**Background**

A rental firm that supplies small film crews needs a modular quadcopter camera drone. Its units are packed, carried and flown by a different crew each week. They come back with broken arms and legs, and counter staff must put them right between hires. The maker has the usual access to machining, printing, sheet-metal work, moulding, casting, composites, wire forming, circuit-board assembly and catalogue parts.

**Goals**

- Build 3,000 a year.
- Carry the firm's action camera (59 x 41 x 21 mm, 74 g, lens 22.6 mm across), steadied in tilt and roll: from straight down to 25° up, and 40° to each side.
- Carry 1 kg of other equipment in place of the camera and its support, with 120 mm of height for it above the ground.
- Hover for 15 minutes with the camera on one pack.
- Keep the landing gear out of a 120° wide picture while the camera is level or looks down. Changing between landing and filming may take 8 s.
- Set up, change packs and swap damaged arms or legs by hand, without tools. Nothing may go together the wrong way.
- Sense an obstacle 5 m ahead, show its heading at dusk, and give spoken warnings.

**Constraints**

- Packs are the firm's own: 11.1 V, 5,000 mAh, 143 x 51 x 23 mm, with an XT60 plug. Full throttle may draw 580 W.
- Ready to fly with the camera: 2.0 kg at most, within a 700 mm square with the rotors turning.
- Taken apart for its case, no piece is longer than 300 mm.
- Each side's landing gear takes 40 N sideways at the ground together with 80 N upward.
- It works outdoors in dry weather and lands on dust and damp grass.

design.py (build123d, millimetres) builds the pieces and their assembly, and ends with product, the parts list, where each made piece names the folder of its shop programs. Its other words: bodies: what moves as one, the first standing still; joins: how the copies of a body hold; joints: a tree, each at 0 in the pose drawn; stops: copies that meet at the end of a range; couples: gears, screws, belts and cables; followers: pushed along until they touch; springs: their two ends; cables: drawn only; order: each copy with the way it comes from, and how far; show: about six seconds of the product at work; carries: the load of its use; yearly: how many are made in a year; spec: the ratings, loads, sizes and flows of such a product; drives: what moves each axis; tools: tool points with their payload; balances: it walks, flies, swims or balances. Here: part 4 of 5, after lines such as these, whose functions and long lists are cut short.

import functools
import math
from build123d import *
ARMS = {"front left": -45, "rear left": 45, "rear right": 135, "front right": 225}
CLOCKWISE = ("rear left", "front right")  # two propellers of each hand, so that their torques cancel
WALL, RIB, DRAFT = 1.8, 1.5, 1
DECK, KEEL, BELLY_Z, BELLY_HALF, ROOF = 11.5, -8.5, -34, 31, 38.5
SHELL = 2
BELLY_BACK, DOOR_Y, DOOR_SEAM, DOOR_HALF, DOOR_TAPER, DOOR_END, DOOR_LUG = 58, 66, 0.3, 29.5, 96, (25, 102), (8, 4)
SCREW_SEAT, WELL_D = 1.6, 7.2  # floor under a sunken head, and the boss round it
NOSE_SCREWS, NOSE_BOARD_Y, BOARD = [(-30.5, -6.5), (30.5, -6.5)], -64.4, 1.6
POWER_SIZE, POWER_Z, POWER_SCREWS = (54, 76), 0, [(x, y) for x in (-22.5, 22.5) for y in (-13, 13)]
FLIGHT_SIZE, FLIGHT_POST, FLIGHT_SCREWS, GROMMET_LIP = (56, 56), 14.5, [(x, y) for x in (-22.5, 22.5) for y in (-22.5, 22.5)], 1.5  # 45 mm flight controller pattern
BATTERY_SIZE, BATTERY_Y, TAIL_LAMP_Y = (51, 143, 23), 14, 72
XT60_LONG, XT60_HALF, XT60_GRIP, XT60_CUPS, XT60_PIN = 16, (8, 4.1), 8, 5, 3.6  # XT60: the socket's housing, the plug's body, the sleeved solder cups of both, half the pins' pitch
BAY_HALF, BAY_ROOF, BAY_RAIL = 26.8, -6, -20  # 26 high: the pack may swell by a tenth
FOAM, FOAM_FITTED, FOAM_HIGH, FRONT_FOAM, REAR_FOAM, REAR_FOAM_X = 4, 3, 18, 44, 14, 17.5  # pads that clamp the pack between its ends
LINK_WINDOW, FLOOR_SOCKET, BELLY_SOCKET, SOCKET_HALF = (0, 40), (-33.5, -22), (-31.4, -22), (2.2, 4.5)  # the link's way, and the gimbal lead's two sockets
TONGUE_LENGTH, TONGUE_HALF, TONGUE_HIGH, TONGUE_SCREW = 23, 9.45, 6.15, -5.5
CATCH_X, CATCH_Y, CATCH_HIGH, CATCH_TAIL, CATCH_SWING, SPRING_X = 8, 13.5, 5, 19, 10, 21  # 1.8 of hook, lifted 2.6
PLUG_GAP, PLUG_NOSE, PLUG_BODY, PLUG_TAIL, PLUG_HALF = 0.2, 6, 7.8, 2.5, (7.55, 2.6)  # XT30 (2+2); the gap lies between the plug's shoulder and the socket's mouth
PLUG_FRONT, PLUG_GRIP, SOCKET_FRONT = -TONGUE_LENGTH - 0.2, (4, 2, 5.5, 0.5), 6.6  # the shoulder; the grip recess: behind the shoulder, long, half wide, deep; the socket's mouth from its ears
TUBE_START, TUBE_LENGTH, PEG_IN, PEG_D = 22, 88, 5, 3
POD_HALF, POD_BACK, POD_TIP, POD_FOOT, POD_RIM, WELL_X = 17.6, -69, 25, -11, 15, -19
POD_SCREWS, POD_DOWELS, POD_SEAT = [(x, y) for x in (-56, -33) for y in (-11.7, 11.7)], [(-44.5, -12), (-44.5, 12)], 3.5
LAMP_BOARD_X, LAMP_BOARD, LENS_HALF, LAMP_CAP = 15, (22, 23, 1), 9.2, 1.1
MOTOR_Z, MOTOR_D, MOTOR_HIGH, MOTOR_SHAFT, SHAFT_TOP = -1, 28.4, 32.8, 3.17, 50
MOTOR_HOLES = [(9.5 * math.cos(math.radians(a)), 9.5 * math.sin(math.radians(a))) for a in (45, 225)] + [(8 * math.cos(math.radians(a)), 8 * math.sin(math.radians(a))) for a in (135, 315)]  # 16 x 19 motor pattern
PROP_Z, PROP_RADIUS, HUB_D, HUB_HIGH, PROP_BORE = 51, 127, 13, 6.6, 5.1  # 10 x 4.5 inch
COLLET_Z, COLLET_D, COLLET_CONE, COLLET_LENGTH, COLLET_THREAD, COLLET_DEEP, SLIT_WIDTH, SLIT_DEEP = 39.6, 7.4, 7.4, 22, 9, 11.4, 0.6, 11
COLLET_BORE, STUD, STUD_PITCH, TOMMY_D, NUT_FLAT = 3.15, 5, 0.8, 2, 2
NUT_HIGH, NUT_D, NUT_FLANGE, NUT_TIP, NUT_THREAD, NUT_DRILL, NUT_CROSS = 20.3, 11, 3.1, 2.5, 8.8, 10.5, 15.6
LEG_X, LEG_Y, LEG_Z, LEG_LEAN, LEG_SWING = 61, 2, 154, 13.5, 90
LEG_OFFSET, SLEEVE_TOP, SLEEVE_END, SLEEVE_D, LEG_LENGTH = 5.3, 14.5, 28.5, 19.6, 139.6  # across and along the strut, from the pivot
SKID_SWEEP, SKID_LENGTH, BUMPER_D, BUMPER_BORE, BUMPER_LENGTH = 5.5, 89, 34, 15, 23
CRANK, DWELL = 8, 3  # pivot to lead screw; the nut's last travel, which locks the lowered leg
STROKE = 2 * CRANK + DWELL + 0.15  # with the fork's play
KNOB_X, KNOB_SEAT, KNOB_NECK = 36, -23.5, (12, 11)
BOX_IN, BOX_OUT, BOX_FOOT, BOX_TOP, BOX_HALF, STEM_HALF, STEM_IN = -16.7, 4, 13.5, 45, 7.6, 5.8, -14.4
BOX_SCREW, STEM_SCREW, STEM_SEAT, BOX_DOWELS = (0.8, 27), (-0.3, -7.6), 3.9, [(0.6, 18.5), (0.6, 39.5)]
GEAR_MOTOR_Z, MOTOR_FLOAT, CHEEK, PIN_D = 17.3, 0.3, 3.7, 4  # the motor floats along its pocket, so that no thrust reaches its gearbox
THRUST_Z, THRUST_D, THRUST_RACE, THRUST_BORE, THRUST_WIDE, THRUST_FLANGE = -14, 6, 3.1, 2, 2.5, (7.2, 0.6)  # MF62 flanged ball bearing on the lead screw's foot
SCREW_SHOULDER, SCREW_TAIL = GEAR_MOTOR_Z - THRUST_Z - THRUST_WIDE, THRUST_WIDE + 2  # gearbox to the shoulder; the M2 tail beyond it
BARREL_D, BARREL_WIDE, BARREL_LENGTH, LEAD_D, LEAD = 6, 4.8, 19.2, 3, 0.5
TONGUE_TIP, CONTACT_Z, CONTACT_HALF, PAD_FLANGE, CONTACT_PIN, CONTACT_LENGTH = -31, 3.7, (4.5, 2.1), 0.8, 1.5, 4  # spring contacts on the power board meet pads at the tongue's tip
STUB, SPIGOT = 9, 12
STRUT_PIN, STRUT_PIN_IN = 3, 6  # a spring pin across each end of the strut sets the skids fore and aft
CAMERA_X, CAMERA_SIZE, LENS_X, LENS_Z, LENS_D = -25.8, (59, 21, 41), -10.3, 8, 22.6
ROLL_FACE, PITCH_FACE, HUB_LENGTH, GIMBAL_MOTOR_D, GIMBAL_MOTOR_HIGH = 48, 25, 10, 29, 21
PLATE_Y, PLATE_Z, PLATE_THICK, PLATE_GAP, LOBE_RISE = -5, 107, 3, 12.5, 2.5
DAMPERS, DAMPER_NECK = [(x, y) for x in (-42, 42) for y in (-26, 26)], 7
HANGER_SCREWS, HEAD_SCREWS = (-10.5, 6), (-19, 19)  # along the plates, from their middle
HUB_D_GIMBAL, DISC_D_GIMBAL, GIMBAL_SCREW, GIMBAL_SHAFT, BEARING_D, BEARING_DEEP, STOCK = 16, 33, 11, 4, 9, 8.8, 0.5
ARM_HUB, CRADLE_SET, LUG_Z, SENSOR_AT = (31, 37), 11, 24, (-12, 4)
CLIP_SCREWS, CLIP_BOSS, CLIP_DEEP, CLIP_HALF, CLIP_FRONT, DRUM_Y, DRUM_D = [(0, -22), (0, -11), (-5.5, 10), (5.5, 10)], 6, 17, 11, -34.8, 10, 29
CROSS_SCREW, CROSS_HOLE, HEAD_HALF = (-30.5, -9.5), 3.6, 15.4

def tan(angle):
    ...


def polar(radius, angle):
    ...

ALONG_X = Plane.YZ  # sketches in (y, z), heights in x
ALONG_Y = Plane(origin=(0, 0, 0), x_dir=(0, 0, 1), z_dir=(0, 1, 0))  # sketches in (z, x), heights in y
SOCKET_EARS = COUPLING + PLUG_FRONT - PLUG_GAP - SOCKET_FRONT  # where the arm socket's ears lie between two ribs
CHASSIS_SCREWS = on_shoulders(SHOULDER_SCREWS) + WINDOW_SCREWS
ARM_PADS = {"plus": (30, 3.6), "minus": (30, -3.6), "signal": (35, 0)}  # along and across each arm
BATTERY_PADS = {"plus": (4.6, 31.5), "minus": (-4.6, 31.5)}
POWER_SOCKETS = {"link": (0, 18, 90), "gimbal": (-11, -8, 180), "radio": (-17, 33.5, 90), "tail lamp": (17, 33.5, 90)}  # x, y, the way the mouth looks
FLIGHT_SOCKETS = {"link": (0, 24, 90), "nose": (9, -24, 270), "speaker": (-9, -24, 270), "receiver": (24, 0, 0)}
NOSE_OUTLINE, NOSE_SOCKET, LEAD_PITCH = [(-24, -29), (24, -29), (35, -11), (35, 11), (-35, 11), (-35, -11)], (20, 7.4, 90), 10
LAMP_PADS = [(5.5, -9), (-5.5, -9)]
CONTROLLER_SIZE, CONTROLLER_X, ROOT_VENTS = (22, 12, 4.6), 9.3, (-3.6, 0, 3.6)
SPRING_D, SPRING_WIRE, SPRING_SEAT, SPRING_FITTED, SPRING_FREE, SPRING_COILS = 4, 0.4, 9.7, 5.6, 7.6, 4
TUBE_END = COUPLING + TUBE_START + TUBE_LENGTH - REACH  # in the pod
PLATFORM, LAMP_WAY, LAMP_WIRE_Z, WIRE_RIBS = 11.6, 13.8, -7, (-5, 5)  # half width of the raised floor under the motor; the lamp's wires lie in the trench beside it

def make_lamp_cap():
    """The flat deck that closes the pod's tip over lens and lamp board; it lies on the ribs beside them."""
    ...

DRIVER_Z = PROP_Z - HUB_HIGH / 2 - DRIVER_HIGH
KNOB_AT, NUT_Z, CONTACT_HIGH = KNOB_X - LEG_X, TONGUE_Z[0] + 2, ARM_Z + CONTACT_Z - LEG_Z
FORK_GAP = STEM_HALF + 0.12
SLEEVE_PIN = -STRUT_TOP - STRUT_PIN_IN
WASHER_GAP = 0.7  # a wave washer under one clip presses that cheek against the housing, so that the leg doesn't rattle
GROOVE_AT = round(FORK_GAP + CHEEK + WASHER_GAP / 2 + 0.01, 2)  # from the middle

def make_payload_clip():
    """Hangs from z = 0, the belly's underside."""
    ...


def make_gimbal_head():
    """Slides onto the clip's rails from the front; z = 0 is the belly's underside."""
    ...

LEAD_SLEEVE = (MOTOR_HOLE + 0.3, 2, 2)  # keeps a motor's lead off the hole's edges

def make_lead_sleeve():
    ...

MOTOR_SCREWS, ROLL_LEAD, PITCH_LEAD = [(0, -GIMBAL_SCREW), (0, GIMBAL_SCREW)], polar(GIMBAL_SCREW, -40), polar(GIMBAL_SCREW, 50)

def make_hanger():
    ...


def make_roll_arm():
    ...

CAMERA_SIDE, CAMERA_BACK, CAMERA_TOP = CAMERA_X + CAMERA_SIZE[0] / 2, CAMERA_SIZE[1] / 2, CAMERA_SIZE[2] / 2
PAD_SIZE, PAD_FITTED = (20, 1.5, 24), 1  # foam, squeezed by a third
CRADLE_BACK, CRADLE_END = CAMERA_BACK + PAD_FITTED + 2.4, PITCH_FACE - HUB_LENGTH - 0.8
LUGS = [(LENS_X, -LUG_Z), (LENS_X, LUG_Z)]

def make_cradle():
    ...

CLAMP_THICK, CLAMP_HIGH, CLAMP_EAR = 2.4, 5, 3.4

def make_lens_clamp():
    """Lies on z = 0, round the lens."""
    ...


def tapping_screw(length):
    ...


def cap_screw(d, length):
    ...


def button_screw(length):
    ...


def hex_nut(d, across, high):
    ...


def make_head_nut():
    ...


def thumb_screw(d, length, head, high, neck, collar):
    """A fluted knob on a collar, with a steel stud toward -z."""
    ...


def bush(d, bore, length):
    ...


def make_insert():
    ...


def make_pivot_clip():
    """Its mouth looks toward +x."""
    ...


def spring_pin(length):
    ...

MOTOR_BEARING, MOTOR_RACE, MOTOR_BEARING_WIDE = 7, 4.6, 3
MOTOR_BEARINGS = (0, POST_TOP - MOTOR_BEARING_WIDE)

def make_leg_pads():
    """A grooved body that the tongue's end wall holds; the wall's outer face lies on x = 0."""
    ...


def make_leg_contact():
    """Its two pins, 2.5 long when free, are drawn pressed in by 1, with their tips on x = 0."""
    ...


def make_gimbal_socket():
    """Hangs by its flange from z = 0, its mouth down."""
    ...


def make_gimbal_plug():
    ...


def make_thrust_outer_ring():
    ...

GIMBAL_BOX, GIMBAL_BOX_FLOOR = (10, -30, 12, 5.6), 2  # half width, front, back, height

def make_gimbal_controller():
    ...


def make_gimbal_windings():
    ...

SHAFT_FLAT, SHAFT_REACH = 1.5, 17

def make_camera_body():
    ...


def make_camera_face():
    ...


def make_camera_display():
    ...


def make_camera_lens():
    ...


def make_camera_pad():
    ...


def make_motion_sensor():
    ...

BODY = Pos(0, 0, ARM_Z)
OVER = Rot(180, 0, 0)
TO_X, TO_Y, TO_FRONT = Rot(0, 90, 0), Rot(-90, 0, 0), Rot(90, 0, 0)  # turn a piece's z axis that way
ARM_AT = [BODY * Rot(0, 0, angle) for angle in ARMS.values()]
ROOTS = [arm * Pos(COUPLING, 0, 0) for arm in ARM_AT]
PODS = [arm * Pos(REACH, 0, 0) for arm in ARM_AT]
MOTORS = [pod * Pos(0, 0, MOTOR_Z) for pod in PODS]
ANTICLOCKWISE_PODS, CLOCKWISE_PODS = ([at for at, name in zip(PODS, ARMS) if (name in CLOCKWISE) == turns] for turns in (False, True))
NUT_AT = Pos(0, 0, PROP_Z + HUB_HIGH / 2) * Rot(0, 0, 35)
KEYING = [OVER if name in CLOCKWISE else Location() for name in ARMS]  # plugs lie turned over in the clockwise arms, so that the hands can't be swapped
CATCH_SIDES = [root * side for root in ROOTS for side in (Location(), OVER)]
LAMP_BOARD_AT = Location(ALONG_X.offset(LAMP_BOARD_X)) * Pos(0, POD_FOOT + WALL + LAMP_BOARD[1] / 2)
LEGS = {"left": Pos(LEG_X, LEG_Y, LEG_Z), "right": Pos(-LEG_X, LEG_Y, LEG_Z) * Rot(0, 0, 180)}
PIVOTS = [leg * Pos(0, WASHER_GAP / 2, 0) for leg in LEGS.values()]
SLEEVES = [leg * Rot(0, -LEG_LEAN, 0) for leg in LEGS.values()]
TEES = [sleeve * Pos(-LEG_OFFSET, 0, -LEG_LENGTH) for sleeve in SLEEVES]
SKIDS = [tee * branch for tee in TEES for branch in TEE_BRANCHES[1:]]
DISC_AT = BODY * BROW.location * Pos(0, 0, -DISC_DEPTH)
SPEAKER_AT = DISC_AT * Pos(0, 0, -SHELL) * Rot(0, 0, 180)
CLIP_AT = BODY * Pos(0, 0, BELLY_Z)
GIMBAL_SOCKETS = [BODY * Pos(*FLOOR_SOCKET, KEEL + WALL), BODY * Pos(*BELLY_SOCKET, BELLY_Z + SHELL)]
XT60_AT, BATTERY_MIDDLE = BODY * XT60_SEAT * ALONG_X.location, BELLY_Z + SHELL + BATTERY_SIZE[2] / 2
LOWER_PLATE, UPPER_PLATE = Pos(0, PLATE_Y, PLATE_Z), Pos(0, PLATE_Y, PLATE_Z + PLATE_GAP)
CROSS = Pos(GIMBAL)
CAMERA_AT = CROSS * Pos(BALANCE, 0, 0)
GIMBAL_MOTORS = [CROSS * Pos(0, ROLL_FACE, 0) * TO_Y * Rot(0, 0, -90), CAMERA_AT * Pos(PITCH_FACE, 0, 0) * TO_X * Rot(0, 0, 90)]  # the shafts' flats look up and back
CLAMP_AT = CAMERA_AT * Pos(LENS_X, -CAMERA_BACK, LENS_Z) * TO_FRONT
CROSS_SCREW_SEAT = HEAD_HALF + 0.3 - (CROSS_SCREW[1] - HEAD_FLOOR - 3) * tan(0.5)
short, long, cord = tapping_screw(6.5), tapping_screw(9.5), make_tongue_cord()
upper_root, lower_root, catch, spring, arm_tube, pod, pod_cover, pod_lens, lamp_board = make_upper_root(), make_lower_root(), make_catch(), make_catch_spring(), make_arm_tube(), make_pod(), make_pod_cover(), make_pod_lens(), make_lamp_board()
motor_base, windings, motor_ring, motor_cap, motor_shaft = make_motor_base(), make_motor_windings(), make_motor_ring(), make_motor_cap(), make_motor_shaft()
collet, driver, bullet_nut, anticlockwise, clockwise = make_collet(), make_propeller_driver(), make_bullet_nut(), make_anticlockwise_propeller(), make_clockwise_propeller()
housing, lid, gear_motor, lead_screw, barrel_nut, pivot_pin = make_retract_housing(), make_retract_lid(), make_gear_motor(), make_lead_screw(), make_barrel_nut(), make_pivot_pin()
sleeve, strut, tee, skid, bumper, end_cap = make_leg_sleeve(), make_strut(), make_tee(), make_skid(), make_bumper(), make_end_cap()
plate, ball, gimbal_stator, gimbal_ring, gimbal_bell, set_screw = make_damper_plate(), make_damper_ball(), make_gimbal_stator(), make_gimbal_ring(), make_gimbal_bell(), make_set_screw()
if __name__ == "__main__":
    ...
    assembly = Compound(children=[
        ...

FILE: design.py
        *[side * Pos(CATCH_X, CATCH_Y, 0) * catch for side in CATCH_SIDES],  # Catch
        *[side * Pos(SPRING_X, SPRING_SEAT, 0) * TO_Y * spring for side in CATCH_SIDES],  # Catch spring
        *[root * Pos(TUBE_START, 0, 0) * TO_X * arm_tube for root in ROOTS],  # Arm tube
        *[at * pod for at in PODS],  # Pod
        *[at * pod_cover for at in PODS],  # Pod cover
        *[at * Pos(x, y, POD_SEAT) * long for at in PODS for x, y in POD_SCREWS],  # Pod screw
        *[at * pod_lens for at in PODS],  # Pod lens
        *[at * LAMP_BOARD_AT * lamp_board for at in PODS],  # Lamp board
        *[at * Pos(0, 0, POD_RIM - LAMP_CAP) * make_lamp_cap() for at in PODS],  # Lamp cap
        *[at * motor_base for at in MOTORS],  # Motor base
        *[at * Pos(0, 0, z) * bush(MOTOR_BEARING, MOTOR_RACE, MOTOR_BEARING_WIDE) for at in MOTORS for z in MOTOR_BEARINGS],  # Motor bearing outer ring
        *[at * Pos(0, 0, z) * bush(MOTOR_RACE, MOTOR_SHAFT, MOTOR_BEARING_WIDE) for at in MOTORS for z in MOTOR_BEARINGS],  # Motor bearing inner ring
        *[at * windings for at in MOTORS],  # Motor windings
        *[at * motor_ring for at in MOTORS],  # Motor ring
        *[at * motor_cap for at in MOTORS],  # Motor cap
        *[at * motor_shaft for at in MOTORS],  # Motor shaft
        *[at * Pos(x, y, -2) * OVER * button_screw(5) for at in MOTORS for x, y in MOTOR_HOLES],  # Motor screw
        *[at * Pos(0, 0, COLLET_Z) * collet for at in ANTICLOCKWISE_PODS],  # Right-hand collet
        *[at * Pos(0, 0, COLLET_Z) * collet for at in CLOCKWISE_PODS],  # Left-hand collet
        *[at * Pos(0, 0, DRIVER_Z) * driver for at in PODS],  # Propeller driver
        *[at * Pos(0, 0, PROP_Z) * Rot(0, 0, 90) * anticlockwise for at in ANTICLOCKWISE_PODS],  # Anticlockwise propeller
        *[at * Pos(0, 0, PROP_Z) * Rot(0, 0, 90) * clockwise for at in CLOCKWISE_PODS],  # Clockwise propeller
        *[at * NUT_AT * bullet_nut for at in ANTICLOCKWISE_PODS],  # Right-hand nut
        *[at * NUT_AT * bullet_nut for at in CLOCKWISE_PODS],  # Left-hand nut
        *[leg * housing for leg in LEGS.values()],  # Retract housing
        *[leg * lid for leg in LEGS.values()],  # Retract lid
        *[leg * Pos(BOX_SCREW[0], BOX_HALF, BOX_SCREW[1]) * TO_Y * tapping_screw(13) for leg in LEGS.values()],  # Retract screw
        *[leg * Pos(STEM_SCREW[0], STEM_SEAT, STEM_SCREW[1]) * TO_Y * long for leg in LEGS.values()],  # Stem screw
        *[leg * Pos(-CRANK, 0, GEAR_MOTOR_Z) * gear_motor for leg in LEGS.values()],  # Gear motor
        *[leg * Pos(-CRANK, 0, GEAR_MOTOR_Z) * lead_screw for leg in LEGS.values()],  # Lead screw
        *[leg * Pos(-CRANK, 0, THRUST_Z) * make_thrust_outer_ring() for leg in LEGS.values()],  # Thrust outer ring
        *[leg * Pos(-CRANK, 0, THRUST_Z) * bush(THRUST_RACE, THRUST_BORE, THRUST_WIDE) for leg in LEGS.values()],  # Thrust inner ring
        *[leg * Pos(-CRANK, 0, THRUST_Z) * OVER * hex_nut(2, 4, 1.6) for leg in LEGS.values()],  # Thrust nut
        *[leg * Pos(-CRANK, 0, CRANK + DWELL) * TO_Y * Rot(0, 0, 90) * barrel_nut for leg in LEGS.values()],  # Barrel nut
        *[leg * Pos(KNOB_AT, 0, NUT_Z) * Rot(0, 0, 30) * hex_nut(4, 7, 3.2) for leg in LEGS.values()],  # Captive nut
        *[BODY * Pos(x, LEG_Y, KNOB_SEAT) * OVER * thumb_screw(4, 25, 16, 4, *KNOB_NECK) for x in (KNOB_X, -KNOB_X)],  # Leg screw
        *[at * TO_Y * pivot_pin for at in PIVOTS],  # Pivot pin
        *[leg * Pos(0, FORK_GAP + CHEEK, 0) * TO_Y * bush(8, 4.2, WASHER_GAP) for leg in LEGS.values()],  # Wave washer
        *[at * side * Pos(0, 0, GROOVE_AT + 0.02) * make_pivot_clip() for at in PIVOTS for side in (TO_Y, TO_FRONT)],  # Pivot clip
        *[leg * Pos(TONGUE_TIP, 0, CONTACT_HIGH) * make_leg_pads() for leg in LEGS.values()],  # Leg pads
        *[leg * Pos(TONGUE_TIP - PAD_FLANGE, 0, CONTACT_HIGH) * make_leg_contact() for leg in LEGS.values()],  # Leg contact
        *[at * sleeve for at in SLEEVES],  # Leg sleeve
        *[at * Pos(-LEG_OFFSET, 0, STUB - LEG_LENGTH) * strut for at in SLEEVES],  # Strut
        *[at * tee for at in TEES],  # Tee
        *[at * Pos(-LEG_OFFSET, 0, SLEEVE_PIN) * TO_X * spring_pin(20) for at in SLEEVES],  # Sleeve pin
        *[at * Pos(0, 0, STUB + STRUT_PIN_IN) * TO_X * spring_pin(16) for at in TEES],  # Tee pin
        *[at * Pos(0, 0, STUB) * skid for at in SKIDS],  # Skid
        *[at * Pos(0, 0, SKID_LENGTH - BUMPER_LENGTH) * bumper for at in SKIDS],  # Bumper
        *[at * Pos(0, 0, SKID_LENGTH) * end_cap for at in SKIDS],  # End cap
        CLIP_AT * make_payload_clip(),  # Payload clip-1
        *[CLIP_AT * Pos(x, y, -CLIP_BOSS - SCREW_SEAT) * OVER * short for x, y in CLIP_SCREWS],  # Clip screw
        *[at * make_gimbal_socket() for at in GIMBAL_SOCKETS],  # Gimbal socket
        *[at * make_gimbal_plug() for at in GIMBAL_SOCKETS],  # Gimbal plug
        CLIP_AT * make_gimbal_head(),  # Gimbal head-1
        CLIP_AT * Pos(CROSS_SCREW_SEAT, *CROSS_SCREW) * TO_X * thumb_screw(3, 30, 12, 3, 6, 0.6),  # Cross screw-1
        CLIP_AT * Pos(-CROSS_SCREW_SEAT, *CROSS_SCREW) * Rot(0, -90, 0) * Pos(0, 0, -0.4) * make_insert(),  # Head insert-1
        *[at * plate for at in (UPPER_PLATE, LOWER_PLATE)],  # Damper plate
        *[UPPER_PLATE * Pos(0, y, 0) * OVER * button_screw(10) for y in HEAD_SCREWS],  # Head screw
        *[UPPER_PLATE * Pos(0, y, PLATE_THICK + SHELL) * make_head_nut() for y in HEAD_SCREWS],  # Head nut
        *[LOWER_PLATE * Pos(x, y, LOBE_RISE) * ball for x, y in DAMPERS],  # Damper ball
        LOWER_PLATE * Pos(0, 0, PLATE_THICK) * make_gimbal_controller(),  # Gimbal controller-1
        *[LOWER_PLATE * Pos(0, y, PLATE_THICK + GIMBAL_BOX_FLOOR) * cap_screw(3, 10) for y in HANGER_SCREWS],  # Hanger screw
        CROSS * make_hanger(),  # Hanger-1
        CAMERA_AT * make_roll_arm(),  # Roll arm-1
        CAMERA_AT * make_cradle(),  # Cradle-1
        *[at * Pos(*lead, face - LEAD_SLEEVE[2] - 0.05) * make_lead_sleeve() for at, lead, face in ((CROSS * ALONG_Y.location, ROLL_LEAD, ROLL_FACE), (CAMERA_AT * ALONG_X.location, PITCH_LEAD, PITCH_FACE))],  # Lead sleeve
        *[at * gimbal_stator for at in GIMBAL_MOTORS],  # Gimbal stator
        *[at * make_gimbal_windings() for at in GIMBAL_MOTORS],  # Gimbal windings
        GIMBAL_MOTORS[0] * gimbal_ring,  # Roll magnet ring-1
        GIMBAL_MOTORS[1] * gimbal_ring,  # Pitch magnet ring-1
        *[at * gimbal_bell for at in GIMBAL_MOTORS],  # Gimbal bell
        *[at * Pos(x, y, -2.27) * OVER * cap_screw(2.5, 5) for at in GIMBAL_MOTORS for x, y in MOTOR_SCREWS],  # Gimbal motor screw
        *[at * Pos(0, 0, -BEARING_DEEP) * bush(BEARING_D, 5.6, 4) for at in GIMBAL_MOTORS],  # Bearing outer ring
        *[at * Pos(0, 0, -BEARING_DEEP) * bush(5.6, GIMBAL_SHAFT, 4) for at in GIMBAL_MOTORS],  # Bearing inner ring
        *[at * Pos(SHAFT_FLAT + 4, 0, -HUB_LENGTH - 4) * TO_X * set_screw for at in GIMBAL_MOTORS],  # Set screw
        CAMERA_AT * Pos(LENS_X, CAMERA_BACK + PAD_FITTED, LENS_Z / 2) * make_camera_pad(),  # Camera pad-1
        CAMERA_AT * make_camera_body(),  # Camera body-1
        CAMERA_AT * make_camera_face(),  # Camera face-1
        CAMERA_AT * make_camera_display(),  # Camera display-1
        CLAMP_AT * make_camera_lens(),  # Camera lens-1
        CLAMP_AT * make_lens_clamp(),  # Lens clamp-1
        *[CAMERA_AT * Pos(x, -CAMERA_BACK - CLAMP_THICK, z) * TO_FRONT * thumb_screw(2, 8, 7, 4, 3.8, 3) for x, z in LUGS],  # Clamp screw
        CAMERA_AT * Pos(SENSOR_AT[0], CRADLE_BACK, SENSOR_AT[1]) * make_motion_sensor(),  # Motion sensor-1
    ])


# ---------------------------------------------------------------- the product
def at(place, x=0, y=0, z=0):
    return [round(v, 3) for v in (place * Pos(x, y, z)).position]


def way(place, x=0, y=0, z=0):
    return [round(v, 5) for v in (place * Pos(x, y, z)).position - place.position]


def copies(name, count, group=0):
    """The group's share of a piece's copies, count to a group."""
    return [f"{name}-{group * count + k + 1}" for k in range(count)]


def made(name, material, finish, **more):
    return {name: {"folder": name.lower().replace(" ", "_").replace("-", "_"), "material": material, "finish": finish, **more}}


def bought(name, sold_as, finish, grams=None, material=None, **more):
    return {name: {"bought": sold_as, "finish": finish, **({"grams": grams} if grams else {}), **({"material": material} if material else {}), **more}}


def thread(male, d, pitch, start, end, **more):
    return {"male": male, "d": d, "pitch": pitch, "from": list(start), "to": list(end), **more}


GREY, BLACK, CARBON, BLACK_PAINT, DARK_STEEL = "#a9aeb8 plastic", "#1b1b1d plastic", "#232326 plastic", "#18181a paint", "blackened steel"
NYLON, HOUSING, ALLOY, CASTING = "PA6-GF30", "PC-ABS", "aluminium 6061-T6", "aluminium A380"
LAMINATE = "phenolic laminate"
STRONG = "PARA-GF50"  # polyarylamide with 50% glass
ROTOR_MOTOR = "brushless outrunner motor 2216, 920 KV, 11.1 V 15 A, shaft 3.17"
GIMBAL_MOTOR = "brushless gimbal motor 2208, 12 V 0.6 A, shaft 4"
GEAR_MOTOR = "micro metal gear motor N20, 12 V 0.3 A, 500 rpm, with M3 lead screw that ends in M2"
THRUST_BEARING = "flanged ball bearing MF62ZZ, 2 x 6 x 2.5"
CAMERA = "action camera 59 x 41 x 21 with its own cell"
SPEAKER = "small loudspeaker 28 x 5, 8 ohm, 0.5 W"
PACK = "lithium polymer pack 3S, 11.1 V 5000 mAh 20C, with its own 80 A protection and balancing board, thermistor and XT60 plug"
HANDS = {False: "Right-hand", True: "Left-hand"}  # clockwise rotors have left-hand threads, so that the propeller's drag tightens each nut
pieces = {}
for entry in (
    *[made(name, HOUSING, GREY) for name in ("Top cover", "Nose", "Belly", "Battery door", "Lamp cap")],
    *[made(name, NYLON, GREY) for name in ("Lower chassis", "Upper chassis", "Lower root", "Upper root", "Pod", "Pod cover")],
    *[made(name, STRONG, BLACK) for name in ("Retract housing", "Retract lid", "Leg sleeve")],
    *[made(name, NYLON, BLACK) for name in ("Tee", "Gimbal head", "Damper plate", "Lens clamp")],
    *[made(name, NYLON, "#2b2b2d plastic") for name in ("Anticlockwise propeller", "Clockwise propeller")],
    *[made(name, "acetal (POM)", BLACK) for name in ("Catch", "Payload clip")],
    *[made(name, LAMINATE, CARBON) for name in ("Arm tube", "Skid")], made("Strut", "FR4", CARBON),  # glass-epoxy tube
    *[made(name, CASTING, BLACK_PAINT) for name in ("Hanger", "Roll arm", "Cradle")],
    *[made(name, "FR4", "green") for name in ("Power board", "Flight board", "Nose board")],
    made("Lamp board", "FR4", "white"),
    made("Light bar", "PC", "#c4fbff plastic"), made("Pod lens", "PC", "#ffffff plastic"), made("Bezel", "ABS", "chrome"),
    made("Speaker ring", ALLOY, "dark grey"), made("Speaker mesh", "stainless steel 304", "stainless steel"),
    *[made(name, "silicone", "black rubber") for name in ("Transducer sleeve", "Lead sleeve")], made("Tongue cord", "rubber EPDM", "black rubber"), made("Bumper", "foam", "#1f2123 foam"), made("End cap", "TPE", BLACK),
    made("Catch spring", "spring steel", "zinc steel"),
    *[made(f"{hand} collet", ALLOY, "aluminium", threads=[thread(True, STUD, STUD_PITCH, (0, 0, COLLET_LENGTH - COLLET_THREAD), (0, 0, COLLET_LENGTH), left=left)]) for left, hand in HANDS.items()],
    *[made(f"{hand} nut", ALLOY, "black", threads=[thread(False, STUD, STUD_PITCH, (0, 0, 0), (0, 0, NUT_THREAD), left=left)]) for left, hand in HANDS.items()],
    made("Propeller driver", ALLOY, "black"), made("Barrel nut", "brass C360", "brass"), made("Grommet sleeve", "brass C360", "brass"), made("Pivot pin", "stainless steel 304", DARK_STEEL),
    *[bought(f"{name} screw", "TAPPING 2.2x6.5", DARK_STEEL) for name in ("Power board", "Cover", "Belly", "Clip")],
    *[bought(f"{name} screw", "TAPPING 2.2x6.5", "zinc steel") for name in ("Chassis", "Root")],
    *[bought(f"{name} screw", "TAPPING 2.2x9.5", DARK_STEEL) for name in ("Flight board", "Nose", "Pod", "Stem")],
    bought("Retract screw", "TAPPING 2.2x13", DARK_STEEL), bought("Motor screw", "ISO7380 M3x5", DARK_STEEL), bought("Head screw", "ISO7380 M3x10", DARK_STEEL),
    bought("Hanger screw", "ISO4762 M3x10", DARK_STEEL), bought("Gimbal motor screw", "ISO4762 M2.5x5", DARK_STEEL),
    bought("Set screw", "ISO4026 M3x4", DARK_STEEL), bought("Head nut", "ISO10511 M3", DARK_STEEL), bought("Captive nut", "ISO4032 M4", "zinc steel"),
    bought("Antenna nut", "ISO4035 M6x0.75", "brass"), bought("Head insert", "INSERT M3x4", "brass"), bought("Wave washer", "wave spring washer 8 x 4.2 x 0.2, 1.3 free, 20 N at 0.7", DARK_STEEL, 0.06, "spring steel"), bought("Pivot clip", "DIN6799 3.2", DARK_STEEL), bought("Tail lamp", "LED 5", "#e0203a plastic"),
    *[bought(f"{name} pin", f"slotted spring pin ISO 8752 3 x {length}", DARK_STEEL, grams, "spring steel") for name, length, grams in (("Sleeve", 20, 0.7), ("Tee", 16, 0.55))],
    bought("Bearing outer ring", "BEARING 684", "steel"), bought("Bearing inner ring", "BEARING 684", "steel"),
    *[bought(name, f"fluted thumb screw M{d} x {length} with locking patch", BLACK, grams, "steel", threads=[thread(True, d, pitch, (0, 0, 0), (0, 0, -length))]) for name, d, pitch, length, grams in (("Leg screw", 4, 0.7, 25, 5), ("Cross screw", 3, 0.5, 30, 2), ("Clamp screw", 2, 0.4, 8, 0.5))],
    bought("Motor base", ROTOR_MOTOR, BLACK_PAINT, 6.8, "aluminium", threads=[thread(False, 3, 0.5, (x, y, 0), (x, y, 3.2)) for x, y in MOTOR_HOLES]),
    bought("Motor windings", ROTOR_MOTOR, "copper", 29.3, "copper on silicon steel"), bought("Motor ring", ROTOR_MOTOR, "steel", 20, "steel"),
    bought("Motor bearing outer ring", ROTOR_MOTOR, "steel", 0.4, "steel"), bought("Motor bearing inner ring", ROTOR_MOTOR, "steel", 0.2, "steel"),
    bought("Motor cap", ROTOR_MOTOR, "#d98a2b paint", 4.5, "aluminium"), bought("Motor shaft", ROTOR_MOTOR, "steel", 3, "steel"),
    bought("Speed controller", "brushless speed controller 20 A, 3S, with short-proof 5 V output, 22 x 12", "#1c3f7a plastic", 4, "FR4"),
    bought("Arm plug", "XT30 (2+2) plug, 15 A", "#e8c21a plastic", 1.5, "PA6"), bought("Arm socket", "XT30 (2+2) panel socket, 15 A", "#e8c21a plastic", 1.5, "PA6"),
    bought("Leg contact", "right-angle spring-pin connector for boards, 2 poles, 2 A", BLACK, 0.4, "PA6"), bought("Leg pads", "pad connector for spring pins, 2 poles, 2 A", BLACK, 0.3, "PA6"),
    bought("Gimbal socket", "keyed flanged wire-to-wire socket, 5 poles, 1.25 pitch, 1 A a pole", BLACK, 0.3, "PA6"), bought("Gimbal plug", "keyed wire-to-wire plug, 5 poles, 1.25 pitch, 1 A a pole", BLACK, 0.2, "PA6"),
    bought("Battery", PACK, "#24479a plastic", 372, "lithium polymer"), bought("Battery plug", "XT60 plug, 60 A", "#e8c21a plastic", 4, "PA6"), bought("Battery socket", "XT60 panel socket, 60 A", "#e8c21a plastic", 4, "PA6"),
    bought("Antenna", "whip antenna 2.4 GHz, 76 long, bulkhead M6 x 0.75", BLACK, 7, "TPE", threads=[thread(True, 6, 0.75, (0, 0, 0), (0, 0, -8))]),
    bought("Radio", "radio module 2.4 GHz, 5 V 0.5 W, 26 x 16", "steel", 3, "FR4"), bought("Satellite receiver", "satellite receiver with compass, 5 V 0.25 W, 28 x 28", "#cdb99a plastic", 14, "FR4"),
    bought("Speaker basket", SPEAKER, "zinc steel", 5.2, "zinc steel"), bought("Speaker cone", SPEAKER, "black", 0.16, "paper or polyester film", flexible=True),
    bought("Speaker gasket", SPEAKER, "grey", 0.08, "grey board"), bought("Speaker terminals", SPEAKER, "green", 0.03, "epoxy board with solder pads"),
    bought("Transducer", "ultrasonic transducer 40 kHz, 16 x 12", "#151515 paint", 2.2, "aluminium"),
    bought("Grommet", "soft-mount grommet for a 4 mm hole, bore 3", "#3a63c8 rubber", 0.1, "silicone"), bought("Damper ball", "gimbal damper ball 14.6 x 17.5", "black rubber", 1.2, "silicone"),
    bought("Gear motor", GEAR_MOTOR, "zinc steel", 8.5, "steel"), bought("Lead screw", GEAR_MOTOR, "steel", 2, "steel", threads=[thread(True, LEAD_D, LEAD, (0, 0, -2), (0, 0, -SCREW_SHOULDER)), thread(True, THRUST_BORE, 0.4, (0, 0, 0.6 - SCREW_SHOULDER - THRUST_WIDE), (0, 0, -SCREW_SHOULDER - SCREW_TAIL))]),
    bought("Thrust outer ring", THRUST_BEARING, "steel", 0.3, "steel"), bought("Thrust inner ring", THRUST_BEARING, "steel", 0.08, "steel"), bought("Thrust nut", "ISO4032 M2", DARK_STEEL),
    bought("Gimbal controller", "two-axis brushless gimbal controller, 12 V 1.5 A, cased", BLACK, 9, "ABS"), bought("Motion sensor", "inertial sensor module 3.3 V, 16 x 12", BLACK, 1, "FR4"),
    bought("Gimbal stator", GIMBAL_MOTOR, BLACK_PAINT, 6, "aluminium", threads=[thread(False, 2.5, 0.45, (x, y, 0), (x, y, 3.6)) for x, y in MOTOR_SCREWS]),
    bought("Gimbal windings", GIMBAL_MOTOR, "copper", 15, "copper on silicon steel"), bought("Gimbal bell", GIMBAL_MOTOR, BLACK_PAINT, 8, "steel"),
    bought("Roll magnet ring", GIMBAL_MOTOR, "#5d626b paint", 12, "steel"), bought("Pitch magnet ring", GIMBAL_MOTOR, "#1257b0 paint", 12, "steel"),
    *[bought(f"{end} battery pad", f"self-adhesive foam pad {wide} x {FOAM_HIGH} x {FOAM}", "#1f2123 foam", grams, "foam") for end, wide, grams in (("Front", FRONT_FOAM, 0.3), ("Rear", REAR_FOAM, 0.1))],
    bought("Camera pad", "self-adhesive foam pad 20 x 24 x 1.5", "#1f2123 foam", 0.1, "foam"),
    bought("Camera body", CAMERA, "#3a3c3f plastic", 60, "PC"), bought("Camera face", CAMERA, "#b9bdc4 paint", 6, "PC"), bought("Camera display", CAMERA, "#56655a plastic", 1, "glass"), bought("Camera lens", CAMERA, "#0c0c0e plastic", 7, "PC"),
):
    pieces.update(entry)

UP, DOWN, FORWARD, BACK = [0, 0, 1], [0, 0, -1], [0, -1, 0], [0, 1, 0]
bodies, joints, stops, springs, followers, couples, drives = {"frame": ["Lower chassis-1"]}, [], [], [], [], [], []
joins = [
    ["Battery door-1", "Belly-1", "snap"], ["Gimbal head-1", "Payload clip-1", "snap"], ["Head insert-1", "Gimbal head-1", "press"],  # the insert is knurled, and melted in
    ["Battery plug-1", "Battery socket-1", "press"], *[[f"Gimbal plug-{k}", f"Gimbal socket-{k}", "press"] for k in (1, 2)],  # held by their sprung contacts, and pulled by hand
    ["Radio-1", "Lower chassis-1", "glue"], ["Satellite receiver-1", "Top cover-1", "glue"], ["Motion sensor-1", "Cradle-1", "glue"],  # by double-sided tape
    ["Speaker gasket-1", "Top cover-1", "glue"], ["Bezel-1", "Top cover-1", "glue"], ["Speaker ring-1", "Top cover-1", "glue"], ["Speaker mesh-1", "Speaker ring-1", "glue"],
    ["Tail lamp-1", "Upper chassis-1", "glue"], ["Light bar-1", "Nose-1", "glue"], ["Gimbal socket-1", "Lower chassis-1", "glue"], ["Gimbal socket-2", "Belly-1", "glue"],
    *[[cord, f"{half} chassis-1", "glue"] for k, half in enumerate(("Lower", "Upper")) for cord in copies("Tongue cord", 4, k)],
    ["Camera pad-1", "Cradle-1", "glue"], ["Front battery pad-1", "Belly-1", "glue"], *[[f"Rear battery pad-{k}", "Battery door-1", "glue"] for k in (1, 2)],
    ["Camera lens-1", "Camera face-1", "glue"], ["Camera display-1", "Camera face-1", "glue"],  # the camera comes in one piece, with its own cell
    ["Bearing outer ring-1", "Hanger-1", "press"], ["Bearing outer ring-2", "Roll arm-1", "press"], ["Lead sleeve-1", "Hanger-1", "press"], ["Lead sleeve-2", "Roll arm-1", "press"],
    *[[f"Bearing inner ring-{k}", f"Gimbal bell-{k}", "press"] for k in (1, 2)],  # a push fit on the motor's shaft, with retaining compound
    *[[f"Transducer-{k}", "Nose board-1", "solder"] for k in (1, 2)], *[[f"Transducer sleeve-{k}", "Nose-1", "press"] for k in (1, 2)],
]


def put(names, side=None, travel=30, **more):
    return {"put": [names] if isinstance(names, str) else names, **({"from": side, "travel": travel} if side else {}), **more}


arm_steps = []

for k, (name, root, pod_at) in enumerate(zip(ARMS, ROOTS, PODS)):
    n, arm, rotor, out = k + 1, f"{name} arm", f"{name} rotor", way(root, x=1)
    prop = f"{'Clockwise' if name in CLOCKWISE else 'Anticlockwise'} propeller-{k // 2 + 1}"
    collet_copy, nut_copy = (f"{HANDS[name in CLOCKWISE]} {piece}-{k // 2 + 1}" for piece in ("collet", "nut"))
    adapter = [collet_copy, f"Propeller driver-{n}", prop, nut_copy]
    fixed = [f"Motor base-{n}", f"Motor windings-{n}", *copies("Motor bearing outer ring", 2, k)]
    turning = [f"Motor ring-{n}", f"Motor cap-{n}", f"Motor shaft-{n}", *copies("Motor bearing inner ring", 2, k)]
    catches = [f"{name} catch {side}" for side in (1, 2)]
    bodies[arm] = [f"{piece}-{n}" for piece in ("Lower root", "Upper root", "Arm plug", "Speed controller", "Arm tube", "Pod", "Pod cover", "Pod lens", "Lamp board", "Lamp cap")] + fixed + copies("Root screw", 3, k) + copies("Pod screw", 4, k) + copies("Motor screw", 4, k) + copies("Catch spring", 2, k)
    bodies[rotor] = turning + adapter
    joints += [{"name": arm, "type": "slide", "on": "frame", "moves": arm, "at": at(root), "axis": out, "range": [0, 35], "comes_out": True, "after": dict.fromkeys(catches, CATCH_SWING), "holds_by": [f"Catch-{2 * k + 1}", "Lower chassis-1"]},
               {"name": rotor, "type": "hinge", "on": arm, "moves": rotor, "at": at(pod_at), "axis": DOWN if name in CLOCKWISE else UP}]
    drives.append({"joint": rotor, "by": [f"Motor base-{n}", f"Motor shaft-{n}"], "rated": 0.13, "peak": 0.2, "speed": 46200, "brake": False})
    joins += [*[[f"Lamp {piece}-{n}", f"Pod-{n}", "glue"] for piece in ("board", "cap")], *[[f"Arm tube-{n}", f"{half}-{n}", "glue"] for half in ("Pod", "Lower root")]]
    joins.append([nut_copy, prop, "glue"])  # so that a propeller goes only onto its own hand's thread
    joins.append([collet_copy, f"Motor shaft-{n}", "press"])  # a clamp: the nut draws the collet into the cone, which closes its jaws on the shaft with four times the peak torque; retaining compound keeps it there while the propeller is off
    for body, catch_copy, spring_copy, side in zip(catches, copies("Catch", 2, k), copies("Catch spring", 2, k), CATCH_SIDES[2 * k:]):
        bodies[body] = [catch_copy]
        joints.append({"name": body, "type": "hinge", "on": arm, "moves": body, "at": at(side, CATCH_X, CATCH_Y), "axis": way(side, z=-1), "range": [0, CATCH_SWING]})
        stops += [{"joint": body, "at": end, "between": [catch_copy, f"Lower root-{n}"]} for end in (0, CATCH_SWING)]
        springs.append({"copy": spring_copy, "from": [arm, at(side, SPRING_X, SPRING_SEAT)], "to": [body, at(side, SPRING_X, SPRING_SEAT + SPRING_FITTED)]})
    arm_steps += [{"group": f"{name} propeller", "steps": [put(prop), put(nut_copy, UP, 25)]}, {"group": arm, "steps": [
        put(f"Pod-{n}"), put(f"Pod lens-{n}", path=[way(root, x=-2.2), [0, 0, 30]]), put(f"Lamp board-{n}", UP), put(f"Lamp cap-{n}", UP, 8), put(fixed + turning, UP), put(copies("Motor screw", 4, k), DOWN, 15),
        put(f"Arm tube-{n}", UP), put(f"Pod cover-{n}", UP), put(copies("Pod screw", 4, k), UP), put(f"Lower root-{n}", DOWN), put([f"Arm plug-{n}", f"Speed controller-{n}"], UP),
        put(copies("Catch", 2, k), UP), put(copies("Catch spring", 2, k), UP), put(f"Upper root-{n}", UP), put(copies("Root screw", 3, k), UP),
        *[put(copy, UP, 25) for copy in adapter[:2]], put(f"@{name} propeller", UP, 25), put(f"Arm socket-{n}", way(root, x=-1), 10)]}, put(f"@{arm}", UP)]

leg_steps = []
for k, (side, leg_at) in enumerate(LEGS.items()):
    n, leg, nut, screw, rear = k + 1, f"{side} leg", f"{side} nut", f"{side} lead screw", way(leg_at, y=1)
    bodies[leg] = [f"{piece}-{n}" for piece in ("Leg sleeve", "Strut", "Tee", "Sleeve pin", "Tee pin")] + copies("Skid", 2, k) + copies("Bumper", 2, k) + copies("End cap", 2, k)
    bodies[nut], bodies[screw] = [f"Barrel nut-{n}"], [f"Lead screw-{n}", f"Thrust inner ring-{n}", f"Thrust nut-{n}"]
    joints += [{"name": leg, "type": "hinge", "on": "frame", "moves": leg, "at": at(leg_at), "axis": way(leg_at, y=-1), "range": [0, LEG_SWING], "lifted": True},
               {"name": nut, "type": "slide", "on": "frame", "moves": nut, "at": at(leg_at, -CRANK, 0, CRANK + DWELL), "axis": DOWN, "range": [0, STROKE], "lifted": True},
               {"name": screw, "type": "hinge", "on": "frame", "moves": screw, "at": at(leg_at, -CRANK), "axis": UP}]
    stops += [{"joint": nut, "at": end, "between": [f"Barrel nut-{n}", f"Retract housing-{n}"]} for end in (0, STROKE)]
    stops.append({"joint": leg, "at": 0, "between": [f"Leg sleeve-{n}", f"Retract housing-{n}"]})
    followers.append({"joint": leg, "between": [f"Leg sleeve-{n}", f"Barrel nut-{n}"], "pushed": True})
    couples.append({"follows": screw, "drive": nut, "ratio": 360 / LEAD, "between": [f"Lead screw-{n}", f"Barrel nut-{n}"]})
    drives.append({"joint": nut, "by": [f"Gear motor-{n}", f"Lead screw-{n}"], "rated": 18.7, "peak": 68, "speed": 3.8, "brake": False})  # 0.006 and 0.022 N m at 0.32 N mm a newton for thread and ball bearing; the screw locks itself; lifting the leg asks 10 N at most
    joins += [*[[f"Pivot pin-{n}", f"Retract {half}-{n}", "press"] for half in ("housing", "lid")], *[[clip, f"Pivot pin-{n}", "snap"] for clip in copies("Pivot clip", 2, k)],
              [f"Leg contact-{n}", "Power board-1", "solder"], [f"Strut-{n}", f"Leg sleeve-{n}", "glue"], [f"Strut-{n}", f"Tee-{n}", "glue"],
              [f"Sleeve pin-{n}", f"Leg sleeve-{n}", "press"], [f"Tee pin-{n}", f"Tee-{n}", "press"]]
    skid_steps = []
    for j in (2 * k, 2 * k + 1):
        joins += [[f"Skid-{j + 1}", f"Tee-{n}", "glue"], [f"Bumper-{j + 1}", f"Skid-{j + 1}", "press"], [f"End cap-{j + 1}", f"Skid-{j + 1}", "press"]]
        skid_steps += [put(f"{piece}-{j + 1}", way(SKIDS[j], z=1)) for piece in ("Skid", "Bumper", "End cap")]
    leg_steps += [
        {"group": f"{side} drive", "steps": [put([f"Gear motor-{n}", f"Lead screw-{n}"]), put(f"Barrel nut-{n}", DOWN, 31),
                                              put([f"Thrust outer ring-{n}", f"Thrust inner ring-{n}"], DOWN, 8), put(f"Thrust nut-{n}", DOWN, 5)]},
        {"group": leg, "steps": [
            put(f"Retract housing-{n}"), put(f"@{side} drive", rear, 20), put([f"Captive nut-{n}", f"Leg pads-{n}"], rear, 15), put(f"Retract lid-{n}", rear, 15), put([f"Retract screw-{n}", f"Stem screw-{n}"], rear, 20),  # screwed up on a slave pin in the pivot
            put(f"Leg sleeve-{n}", DOWN), put(f"Pivot pin-{n}", rear, 20), put(f"Wave washer-{n}", rear, 5), put(copies("Pivot clip", 2, k), way(leg_at, x=-1), 6),
            put(f"Strut-{n}", way(SLEEVES[k], z=-1)), put(f"Tee-{n}", way(SLEEVES[k], z=-1)), put([f"Sleeve pin-{n}", f"Tee pin-{n}"], way(SLEEVES[k], x=1), 22), *skid_steps]},
        put(f"@{leg}", way(leg_at, x=1)), put(f"Leg screw-{n}", DOWN, 36)]

CAMERA_PARTS = ["Camera body-1", "Camera face-1", "Camera display-1", "Camera lens-1"]
bodies["roll"] = ["Roll arm-1", "Roll magnet ring-1", "Gimbal bell-1", "Bearing inner ring-1", "Set screw-1", "Gimbal stator-2", "Gimbal windings-2", "Lead sleeve-2", "Bearing outer ring-2", *copies("Gimbal motor screw", 2, 1)]
bodies["pitch"] = ["Cradle-1", "Pitch magnet ring-1", "Gimbal bell-2", "Bearing inner ring-2", "Set screw-2", "Lens clamp-1", "Camera pad-1", "Motion sensor-1", *copies("Clamp screw", 2), *CAMERA_PARTS]
joints += [{"name": "roll", "type": "hinge", "on": "frame", "moves": "roll", "at": at(CROSS, y=ROLL_FACE), "axis": BACK, "range": [-45, 45]},
           {"name": "pitch", "type": "hinge", "on": "roll", "moves": "pitch", "at": at(CAMERA_AT, x=PITCH_FACE), "axis": [1, 0, 0], "range": [-30, 90]}]
drives += [{"joint": joint, "by": [f"Gimbal stator-{n}", f"Gimbal bell-{n}"], "rated": 0.03, "peak": 0.05, "speed": 150, "brake": False} for n, joint in ((1, "roll"), (2, "pitch"))]


def gimbal_motor_steps(n, ring, outward):
    return [put([f"Bearing outer ring-{n}", f"Bearing inner ring-{n}"], outward, 15), put(f"Lead sleeve-{n}", outward, 8), put([ring, *[f"Gimbal {part}-{n}" for part in ("stator", "windings", "bell")]], outward),
            put(copies("Gimbal motor screw", 2, n - 1), [-v for v in outward], 12)]


ROOF_UP = way(DISC_AT, z=1)
order = [
    put("Lower chassis-1"), put(copies("Tongue cord", 4), UP, 12), {"group": "power", "steps": [put("Power board-1"), put(copies("Leg contact", 2), UP, 10)]},
    put("@power", UP), put(["Battery socket-1", "Gimbal socket-1", "Radio-1"], UP), put(copies("Power board screw", 4), UP),
    *arm_steps,  # only the sockets are laid in here; the arms snap in last, their catches riding over the teeth
    {"group": "deck", "steps": [put("Upper chassis-1"), put("Antenna-1", UP, 15), put(["Antenna nut-1", "Tail lamp-1", *copies("Tongue cord", 4, 1)], DOWN)]}, put("@deck", UP), put(copies("Chassis screw", len(CHASSIS_SCREWS)), UP),
    {"group": "flight controller", "steps": [put("Flight board-1"), put(copies("Grommet", 4), UP, 8), put(copies("Grommet sleeve", 4), UP, 8)]}, put("@flight controller", UP), put(copies("Flight board screw", 4), UP),
    {"group": "cover", "steps": [put("Top cover-1"), put("Bezel-1", ROOF_UP), put("Speaker ring-1", ROOF_UP), put("Speaker mesh-1", ROOF_UP), put([f"Speaker {part}-1" for part in ("basket", "cone", "gasket", "terminals")], DOWN, 40), put("Satellite receiver-1", DOWN, 40)]},
    put("@cover", UP), put(copies("Cover screw", 4), DOWN, 40),
    {"group": "sonar", "steps": [put("Nose board-1"), put(copies("Transducer", 2), FORWARD, 15)]},
    {"group": "nose", "steps": [put("Nose-1"), put(copies("Transducer sleeve", 2), BACK, 20), put("Light bar-1", UP, 15), put("@sonar", BACK, 25)]},
    {"group": "hull", "steps": [put("Belly-1"), put("@nose", FORWARD, 20), put(copies("Nose screw", 2), BACK, 12), put(["Gimbal socket-2", "Front battery pad-1"], UP),
                                put("Payload clip-1", DOWN), put(copies("Clip screw", 4), DOWN)]},
    put("Gimbal plug-1", DOWN, 10), put("@hull", DOWN, 40), put(copies("Belly screw", 4), DOWN, 35),
    *leg_steps,
    {"group": "roll arm", "steps": [put("Roll arm-1"), *gimbal_motor_steps(2, "Pitch magnet ring-1", [1, 0, 0]), put("Cradle-1", [-1, 0, 0]), put("Set screw-2", BACK, 12), put("Motion sensor-1", BACK, 10)]},
    {"group": "damper top", "steps": [put("Damper plate-1"), put("Gimbal head-1", UP), put("Head insert-1", [-1, 0, 0], 8), put(copies("Head screw", 2), DOWN, 15), put(copies("Head nut", 2), UP)]},
    {"group": "gimbal", "steps": [
        put("Hanger-1"), *gimbal_motor_steps(1, "Roll magnet ring-1", BACK), put("@roll arm", FORWARD, 12), put("Set screw-1", UP, 7), put("Damper plate-2", UP), put("Gimbal controller-1", UP), put(copies("Hanger screw", 2), UP),
        put(copies("Damper ball", 4), UP, 20), put("@damper top", UP), put("Camera pad-1", FORWARD), put(CAMERA_PARTS, FORWARD), put("Lens clamp-1", FORWARD, 15), put(copies("Clamp screw", 2), FORWARD, 15)]},
    put("@gimbal", FORWARD, 70), put("Cross screw-1", [1, 0, 0], 36), put("Gimbal plug-2", DOWN, 6),
    {"group": "door", "steps": [put("Battery door-1"), put(copies("Rear battery pad", 2), FORWARD)]},
    put("Battery-1", BACK, 165), put("@door", BACK, 80),
    put("Battery plug-1", way(XT60_AT, z=-1), 10),  # the power comes on last
]

def run(body, place, *points):
    return [(body, (place * Pos(point)).position) for point in points]


def wire(d, colour, stops):
    """Straight from corner to corner, each corner rounded to four diameters where there is room."""
    legs = [b - a for (_, a), (_, b) in zip(stops, stops[1:])]
    through = [(*stops[0], legs[0])]
    for k, ((body, corner), before, after) in enumerate(zip(stops[1:], legs, legs[1:])):
        room = min(before.length * (0.48 if k else 0.95), after.length * (0.48 if k < len(legs) - 2 else 0.95))
        cut = min(room, max(d, 4 * d * tan(before.get_angle(after) / 2)))
        through += [(body, corner - before.normalized() * cut, before), (body, corner + after.normalized() * cut, after)]
    through.append((*stops[-1], legs[-1]))
    return {"d": d, "finish": f"{colour} rubber", "through": [[body, [round(v, 2) for v in point], [round(v, 3) for v in heading.normalized()]] for body, point, heading in through]}


def lead(d, pitch, colours, across, stops):
    """Wires side by side, a flat lead; across: the way that they lie at its start."""
    legs = [(b - a).normalized() for (_, a), (_, b) in zip(stops, stops[1:])]
    sides = [Vector(across)]
    for before, after in zip(legs[:1] + legs, legs + legs[-1:]):
        heading = (before + after).normalized()
        sides.append((sides[-1] - heading * sides[-1].dot(heading)).normalized())
    return [wire(d, colour, [(body, point + side * pitch * (k - (len(colours) - 1) / 2)) for (body, point), side in zip(stops, sides[1:])]) for k, colour in enumerate(colours)]


# Rails: 11.1 V, 52 A at most from the pack (the flight board reads it at a shunt on the power board, and holds the throttle at 580 W), through the XT60 plug, which is the main switch, to the power board (12 AWG). The board inside the pack
#        reads its thermistor, balances its cells on charge and cuts off a short. The two leads lie against each other, so that their fields cancel at the compass.
#        5 V, 3 A from the power board's step-down converter; 3.3 V, 0.8 A from the flight board's regulator.
# Rotor motors, 13 A each: a 20 A speed controller in the arm's root, fed through the XT30 plug (18 AWG and a signal wire); three phases through the tube.
# Pod lamps, 60 mA: two wires from the speed controller's short-proof 5 V output, through the tube and along the trench beside the motor.
# Leg motors, 0.3 A stalled: a DRV8870 bridge each on the power board, limited to 0.28 A, through two spring contacts at the module's tongue. The flight board reads
#        each motor's current, slows the last 2 of the stroke and cuts off at 0.12 A, so that 0.28 A always frees the nut; a cut-off out of time is reported as a blocked leg.
# Gimbal, 1.5 A behind a 2 A fuse: doubled supply wires and the tilt signal through a plug under the chassis and one under the belly to its controller; from there
#        three phases to each motor and four wires to the motion sensor. These leads are tacked to hanger, roll arm and cradle with silicone; the tacks are left out
# Flight board: 20-way link from the power board; leads to the nose board (light bar, sonar), the speaker and the satellite receiver.
# Radio and tail lamp: leads from the power board; coaxial lead from the radio to the antenna. There are no brakes; the radio's kill switch stops the rotors.
# The leads to deck, cover, nose and belly are 60 longer than drawn, so that these can be laid aside and unplugged
POWER_TOP, FLIGHT_TOP, MOUTH, PLUG_HIGH = POWER_Z + BOARD, FLIGHT_POST + GROMMET_LIP + BOARD, 2.6, 1.5
ON_POWER, ON_FLIGHT, UNDER_POWER = POWER_TOP + PLUG_HIGH, FLIGHT_TOP + PLUG_HIGH, BAY_ROOF + WALL + 1.9  # the heavy leads are soldered from below
POLES = {"plus": (1, "red"), "minus": (-1, "black")}


def in_body(d, colour, *points):
    return wire(d, colour, run("frame", BODY, *points))


def mouth(sockets, name, z, dx=0, dy=0):
    """Where a lead leaves its socket, and a point further on."""
    x, y, angle = sockets[name]
    return [(x + dx + polar(r, angle)[0], y + dy + polar(r, angle)[1], z) for r in (MOUTH, MOUTH + 5)]


cables = []
for pole, (s, colour) in POLES.items():
    (pad_x, pad_y), pack_end, pin, pair, low = BATTERY_PADS[pole], BATTERY_Y + BATTERY_SIZE[1] / 2, s * XT60_PIN, s * 1.8, BATTERY_MIDDLE
    plug_end, socket_end, bight = -XT60_GRIP - XT60_CUPS, XT60_LONG + XT60_CUPS, -XT60_GRIP - XT60_CUPS - 13
    cables += [wire(3.5, colour, run("frame", BODY, (pin, pack_end, low), (pin, DOOR_END[1] + 9 + s * 2, low)) + run("frame", XT60_AT, (pin, -25, bight), (pin, 0, bight), (pin, 0, plug_end))),  # out through the door, and round to the plug
               wire(3.5, colour, run("frame", XT60_AT, (pin, 0, socket_end), (pin, 0, socket_end + 9 + s * 2))
                    + run("frame", BODY, (pair, 74, UNDER_POWER), (pair, pad_y + 18, UNDER_POWER), (pad_x, pad_y + 4, UNDER_POWER), (pad_x, pad_y, POWER_Z))),
               in_body(0.9, colour, *mouth(POWER_SOCKETS, "tail lamp", ON_POWER, s / 2), (28 + s / 2, 56, 5.6), (24 + s / 2, 86 + s / 2, 5.6), (-s * 1.2, 86 + s / 2, 5.6), (-s * 1.2, TAIL_LAMP_Y, 5.6)),
               wire(0.9, colour, run("frame", BODY, *mouth(FLIGHT_SOCKETS, "speaker", ON_FLIGHT, -s / 2)) + run("frame", SPEAKER_AT, (s * 1.35, -15, -5.2), (s * 1.35, -8.9, -4.2)))]
for name, arm_at, root, pod_at, keying in zip(ARMS, ARM_AT, ROOTS, PODS, KEYING):
    arm, inner, outer = f"{name} arm", CONTROLLER_X - CONTROLLER_SIZE[0] / 2, CONTROLLER_X + CONTROLLER_SIZE[0] / 2
    hand = -1 if name in CLOCKWISE else 1
    for pad, d, colour, rise in (("plus", 2, "red", 0), ("minus", 2, "black", 0), ("signal", 1, "white", 1)):
        r, t = ARM_PADS[pad][0], hand * ARM_PADS[pad][1]
        cables.append(wire(d, colour, run("frame", arm_at, (r, t, POWER_Z), (r + 3, t, UNDER_POWER), (r + 13, t, UNDER_POWER), (SOCKET_EARS - 16, t, 0), (SOCKET_EARS - 4, t, 0))))
        s = math.copysign(1, t)
        cables.append(wire(d, colour, run(arm, root, (PLUG_FRONT + PLUG_BODY + PLUG_TAIL, s * (4.6 - 2.4 * rise), -1.2 * rise), (TONGUE_SCREW - 1, s * (5.2 - 1.4 * rise), -2.4 * rise), (inner, s * (4.8 - rise), -1.2 * rise))))
    for y, colour in ((-2, "blue"), (0, "yellow"), (2, "red")):
        cables.append(wire(1.8, colour, run(arm, root, (outer, y, 0)) + run(arm, pod_at, (TUBE_END, y, 0), (WELL_X, y, 0.6), (-12.8, y, 0.6))))
    for (s, colour), (y, z) in zip(POLES.values(), LAMP_PADS):
        height = POD_FOOT + WALL + LAMP_BOARD[1] / 2 + z
        trench = [(TUBE_END + 3, s * 3.7, 0), (WELL_X, s * 8, LAMP_WIRE_Z), (-10.5, s * LAMP_WAY, LAMP_WIRE_Z), (9, s * LAMP_WAY, LAMP_WIRE_Z), (12.5, s * 9, LAMP_WIRE_Z)]
        cables.append(wire(0.9, colour, run(arm, root, (outer, s * 3.7, 0)) + run(arm, pod_at, *trench, (LAMP_BOARD_X, y, height))))
for leg_at in LEGS.values():
    for s, colour in POLES.values():
        y = -s * 0.6
        tags = GEAR_MOTOR_Z + 25.5
        start = [(-CRANK - 4, -0.9, tags)] if s > 0 else [(4 - CRANK, 0.9, tags), (-CRANK, 2.2, tags), (-CRANK - 4, 2.2, tags)]
        cables.append(wire(0.9, colour, run("frame", leg_at, *start, *[(-CRANK - 6.4, -s * 2.2, z) for z in (tags, CONTACT_HIGH)], (TONGUE_TIP + 6, y, CONTACT_HIGH), (TONGUE_TIP + 1.75 + PAD_FLANGE, y, CONTACT_HIGH))))
ON_RADIO = BAY_ROOF + WALL + 1.6
(nose_x, nose_z, _), nose_y, link_y, receiver_z = NOSE_SOCKET, NOSE_BOARD_Y - BOARD - PLUG_HIGH, LINK_WINDOW[1] + 1, ROOF - SHELL - 4.5
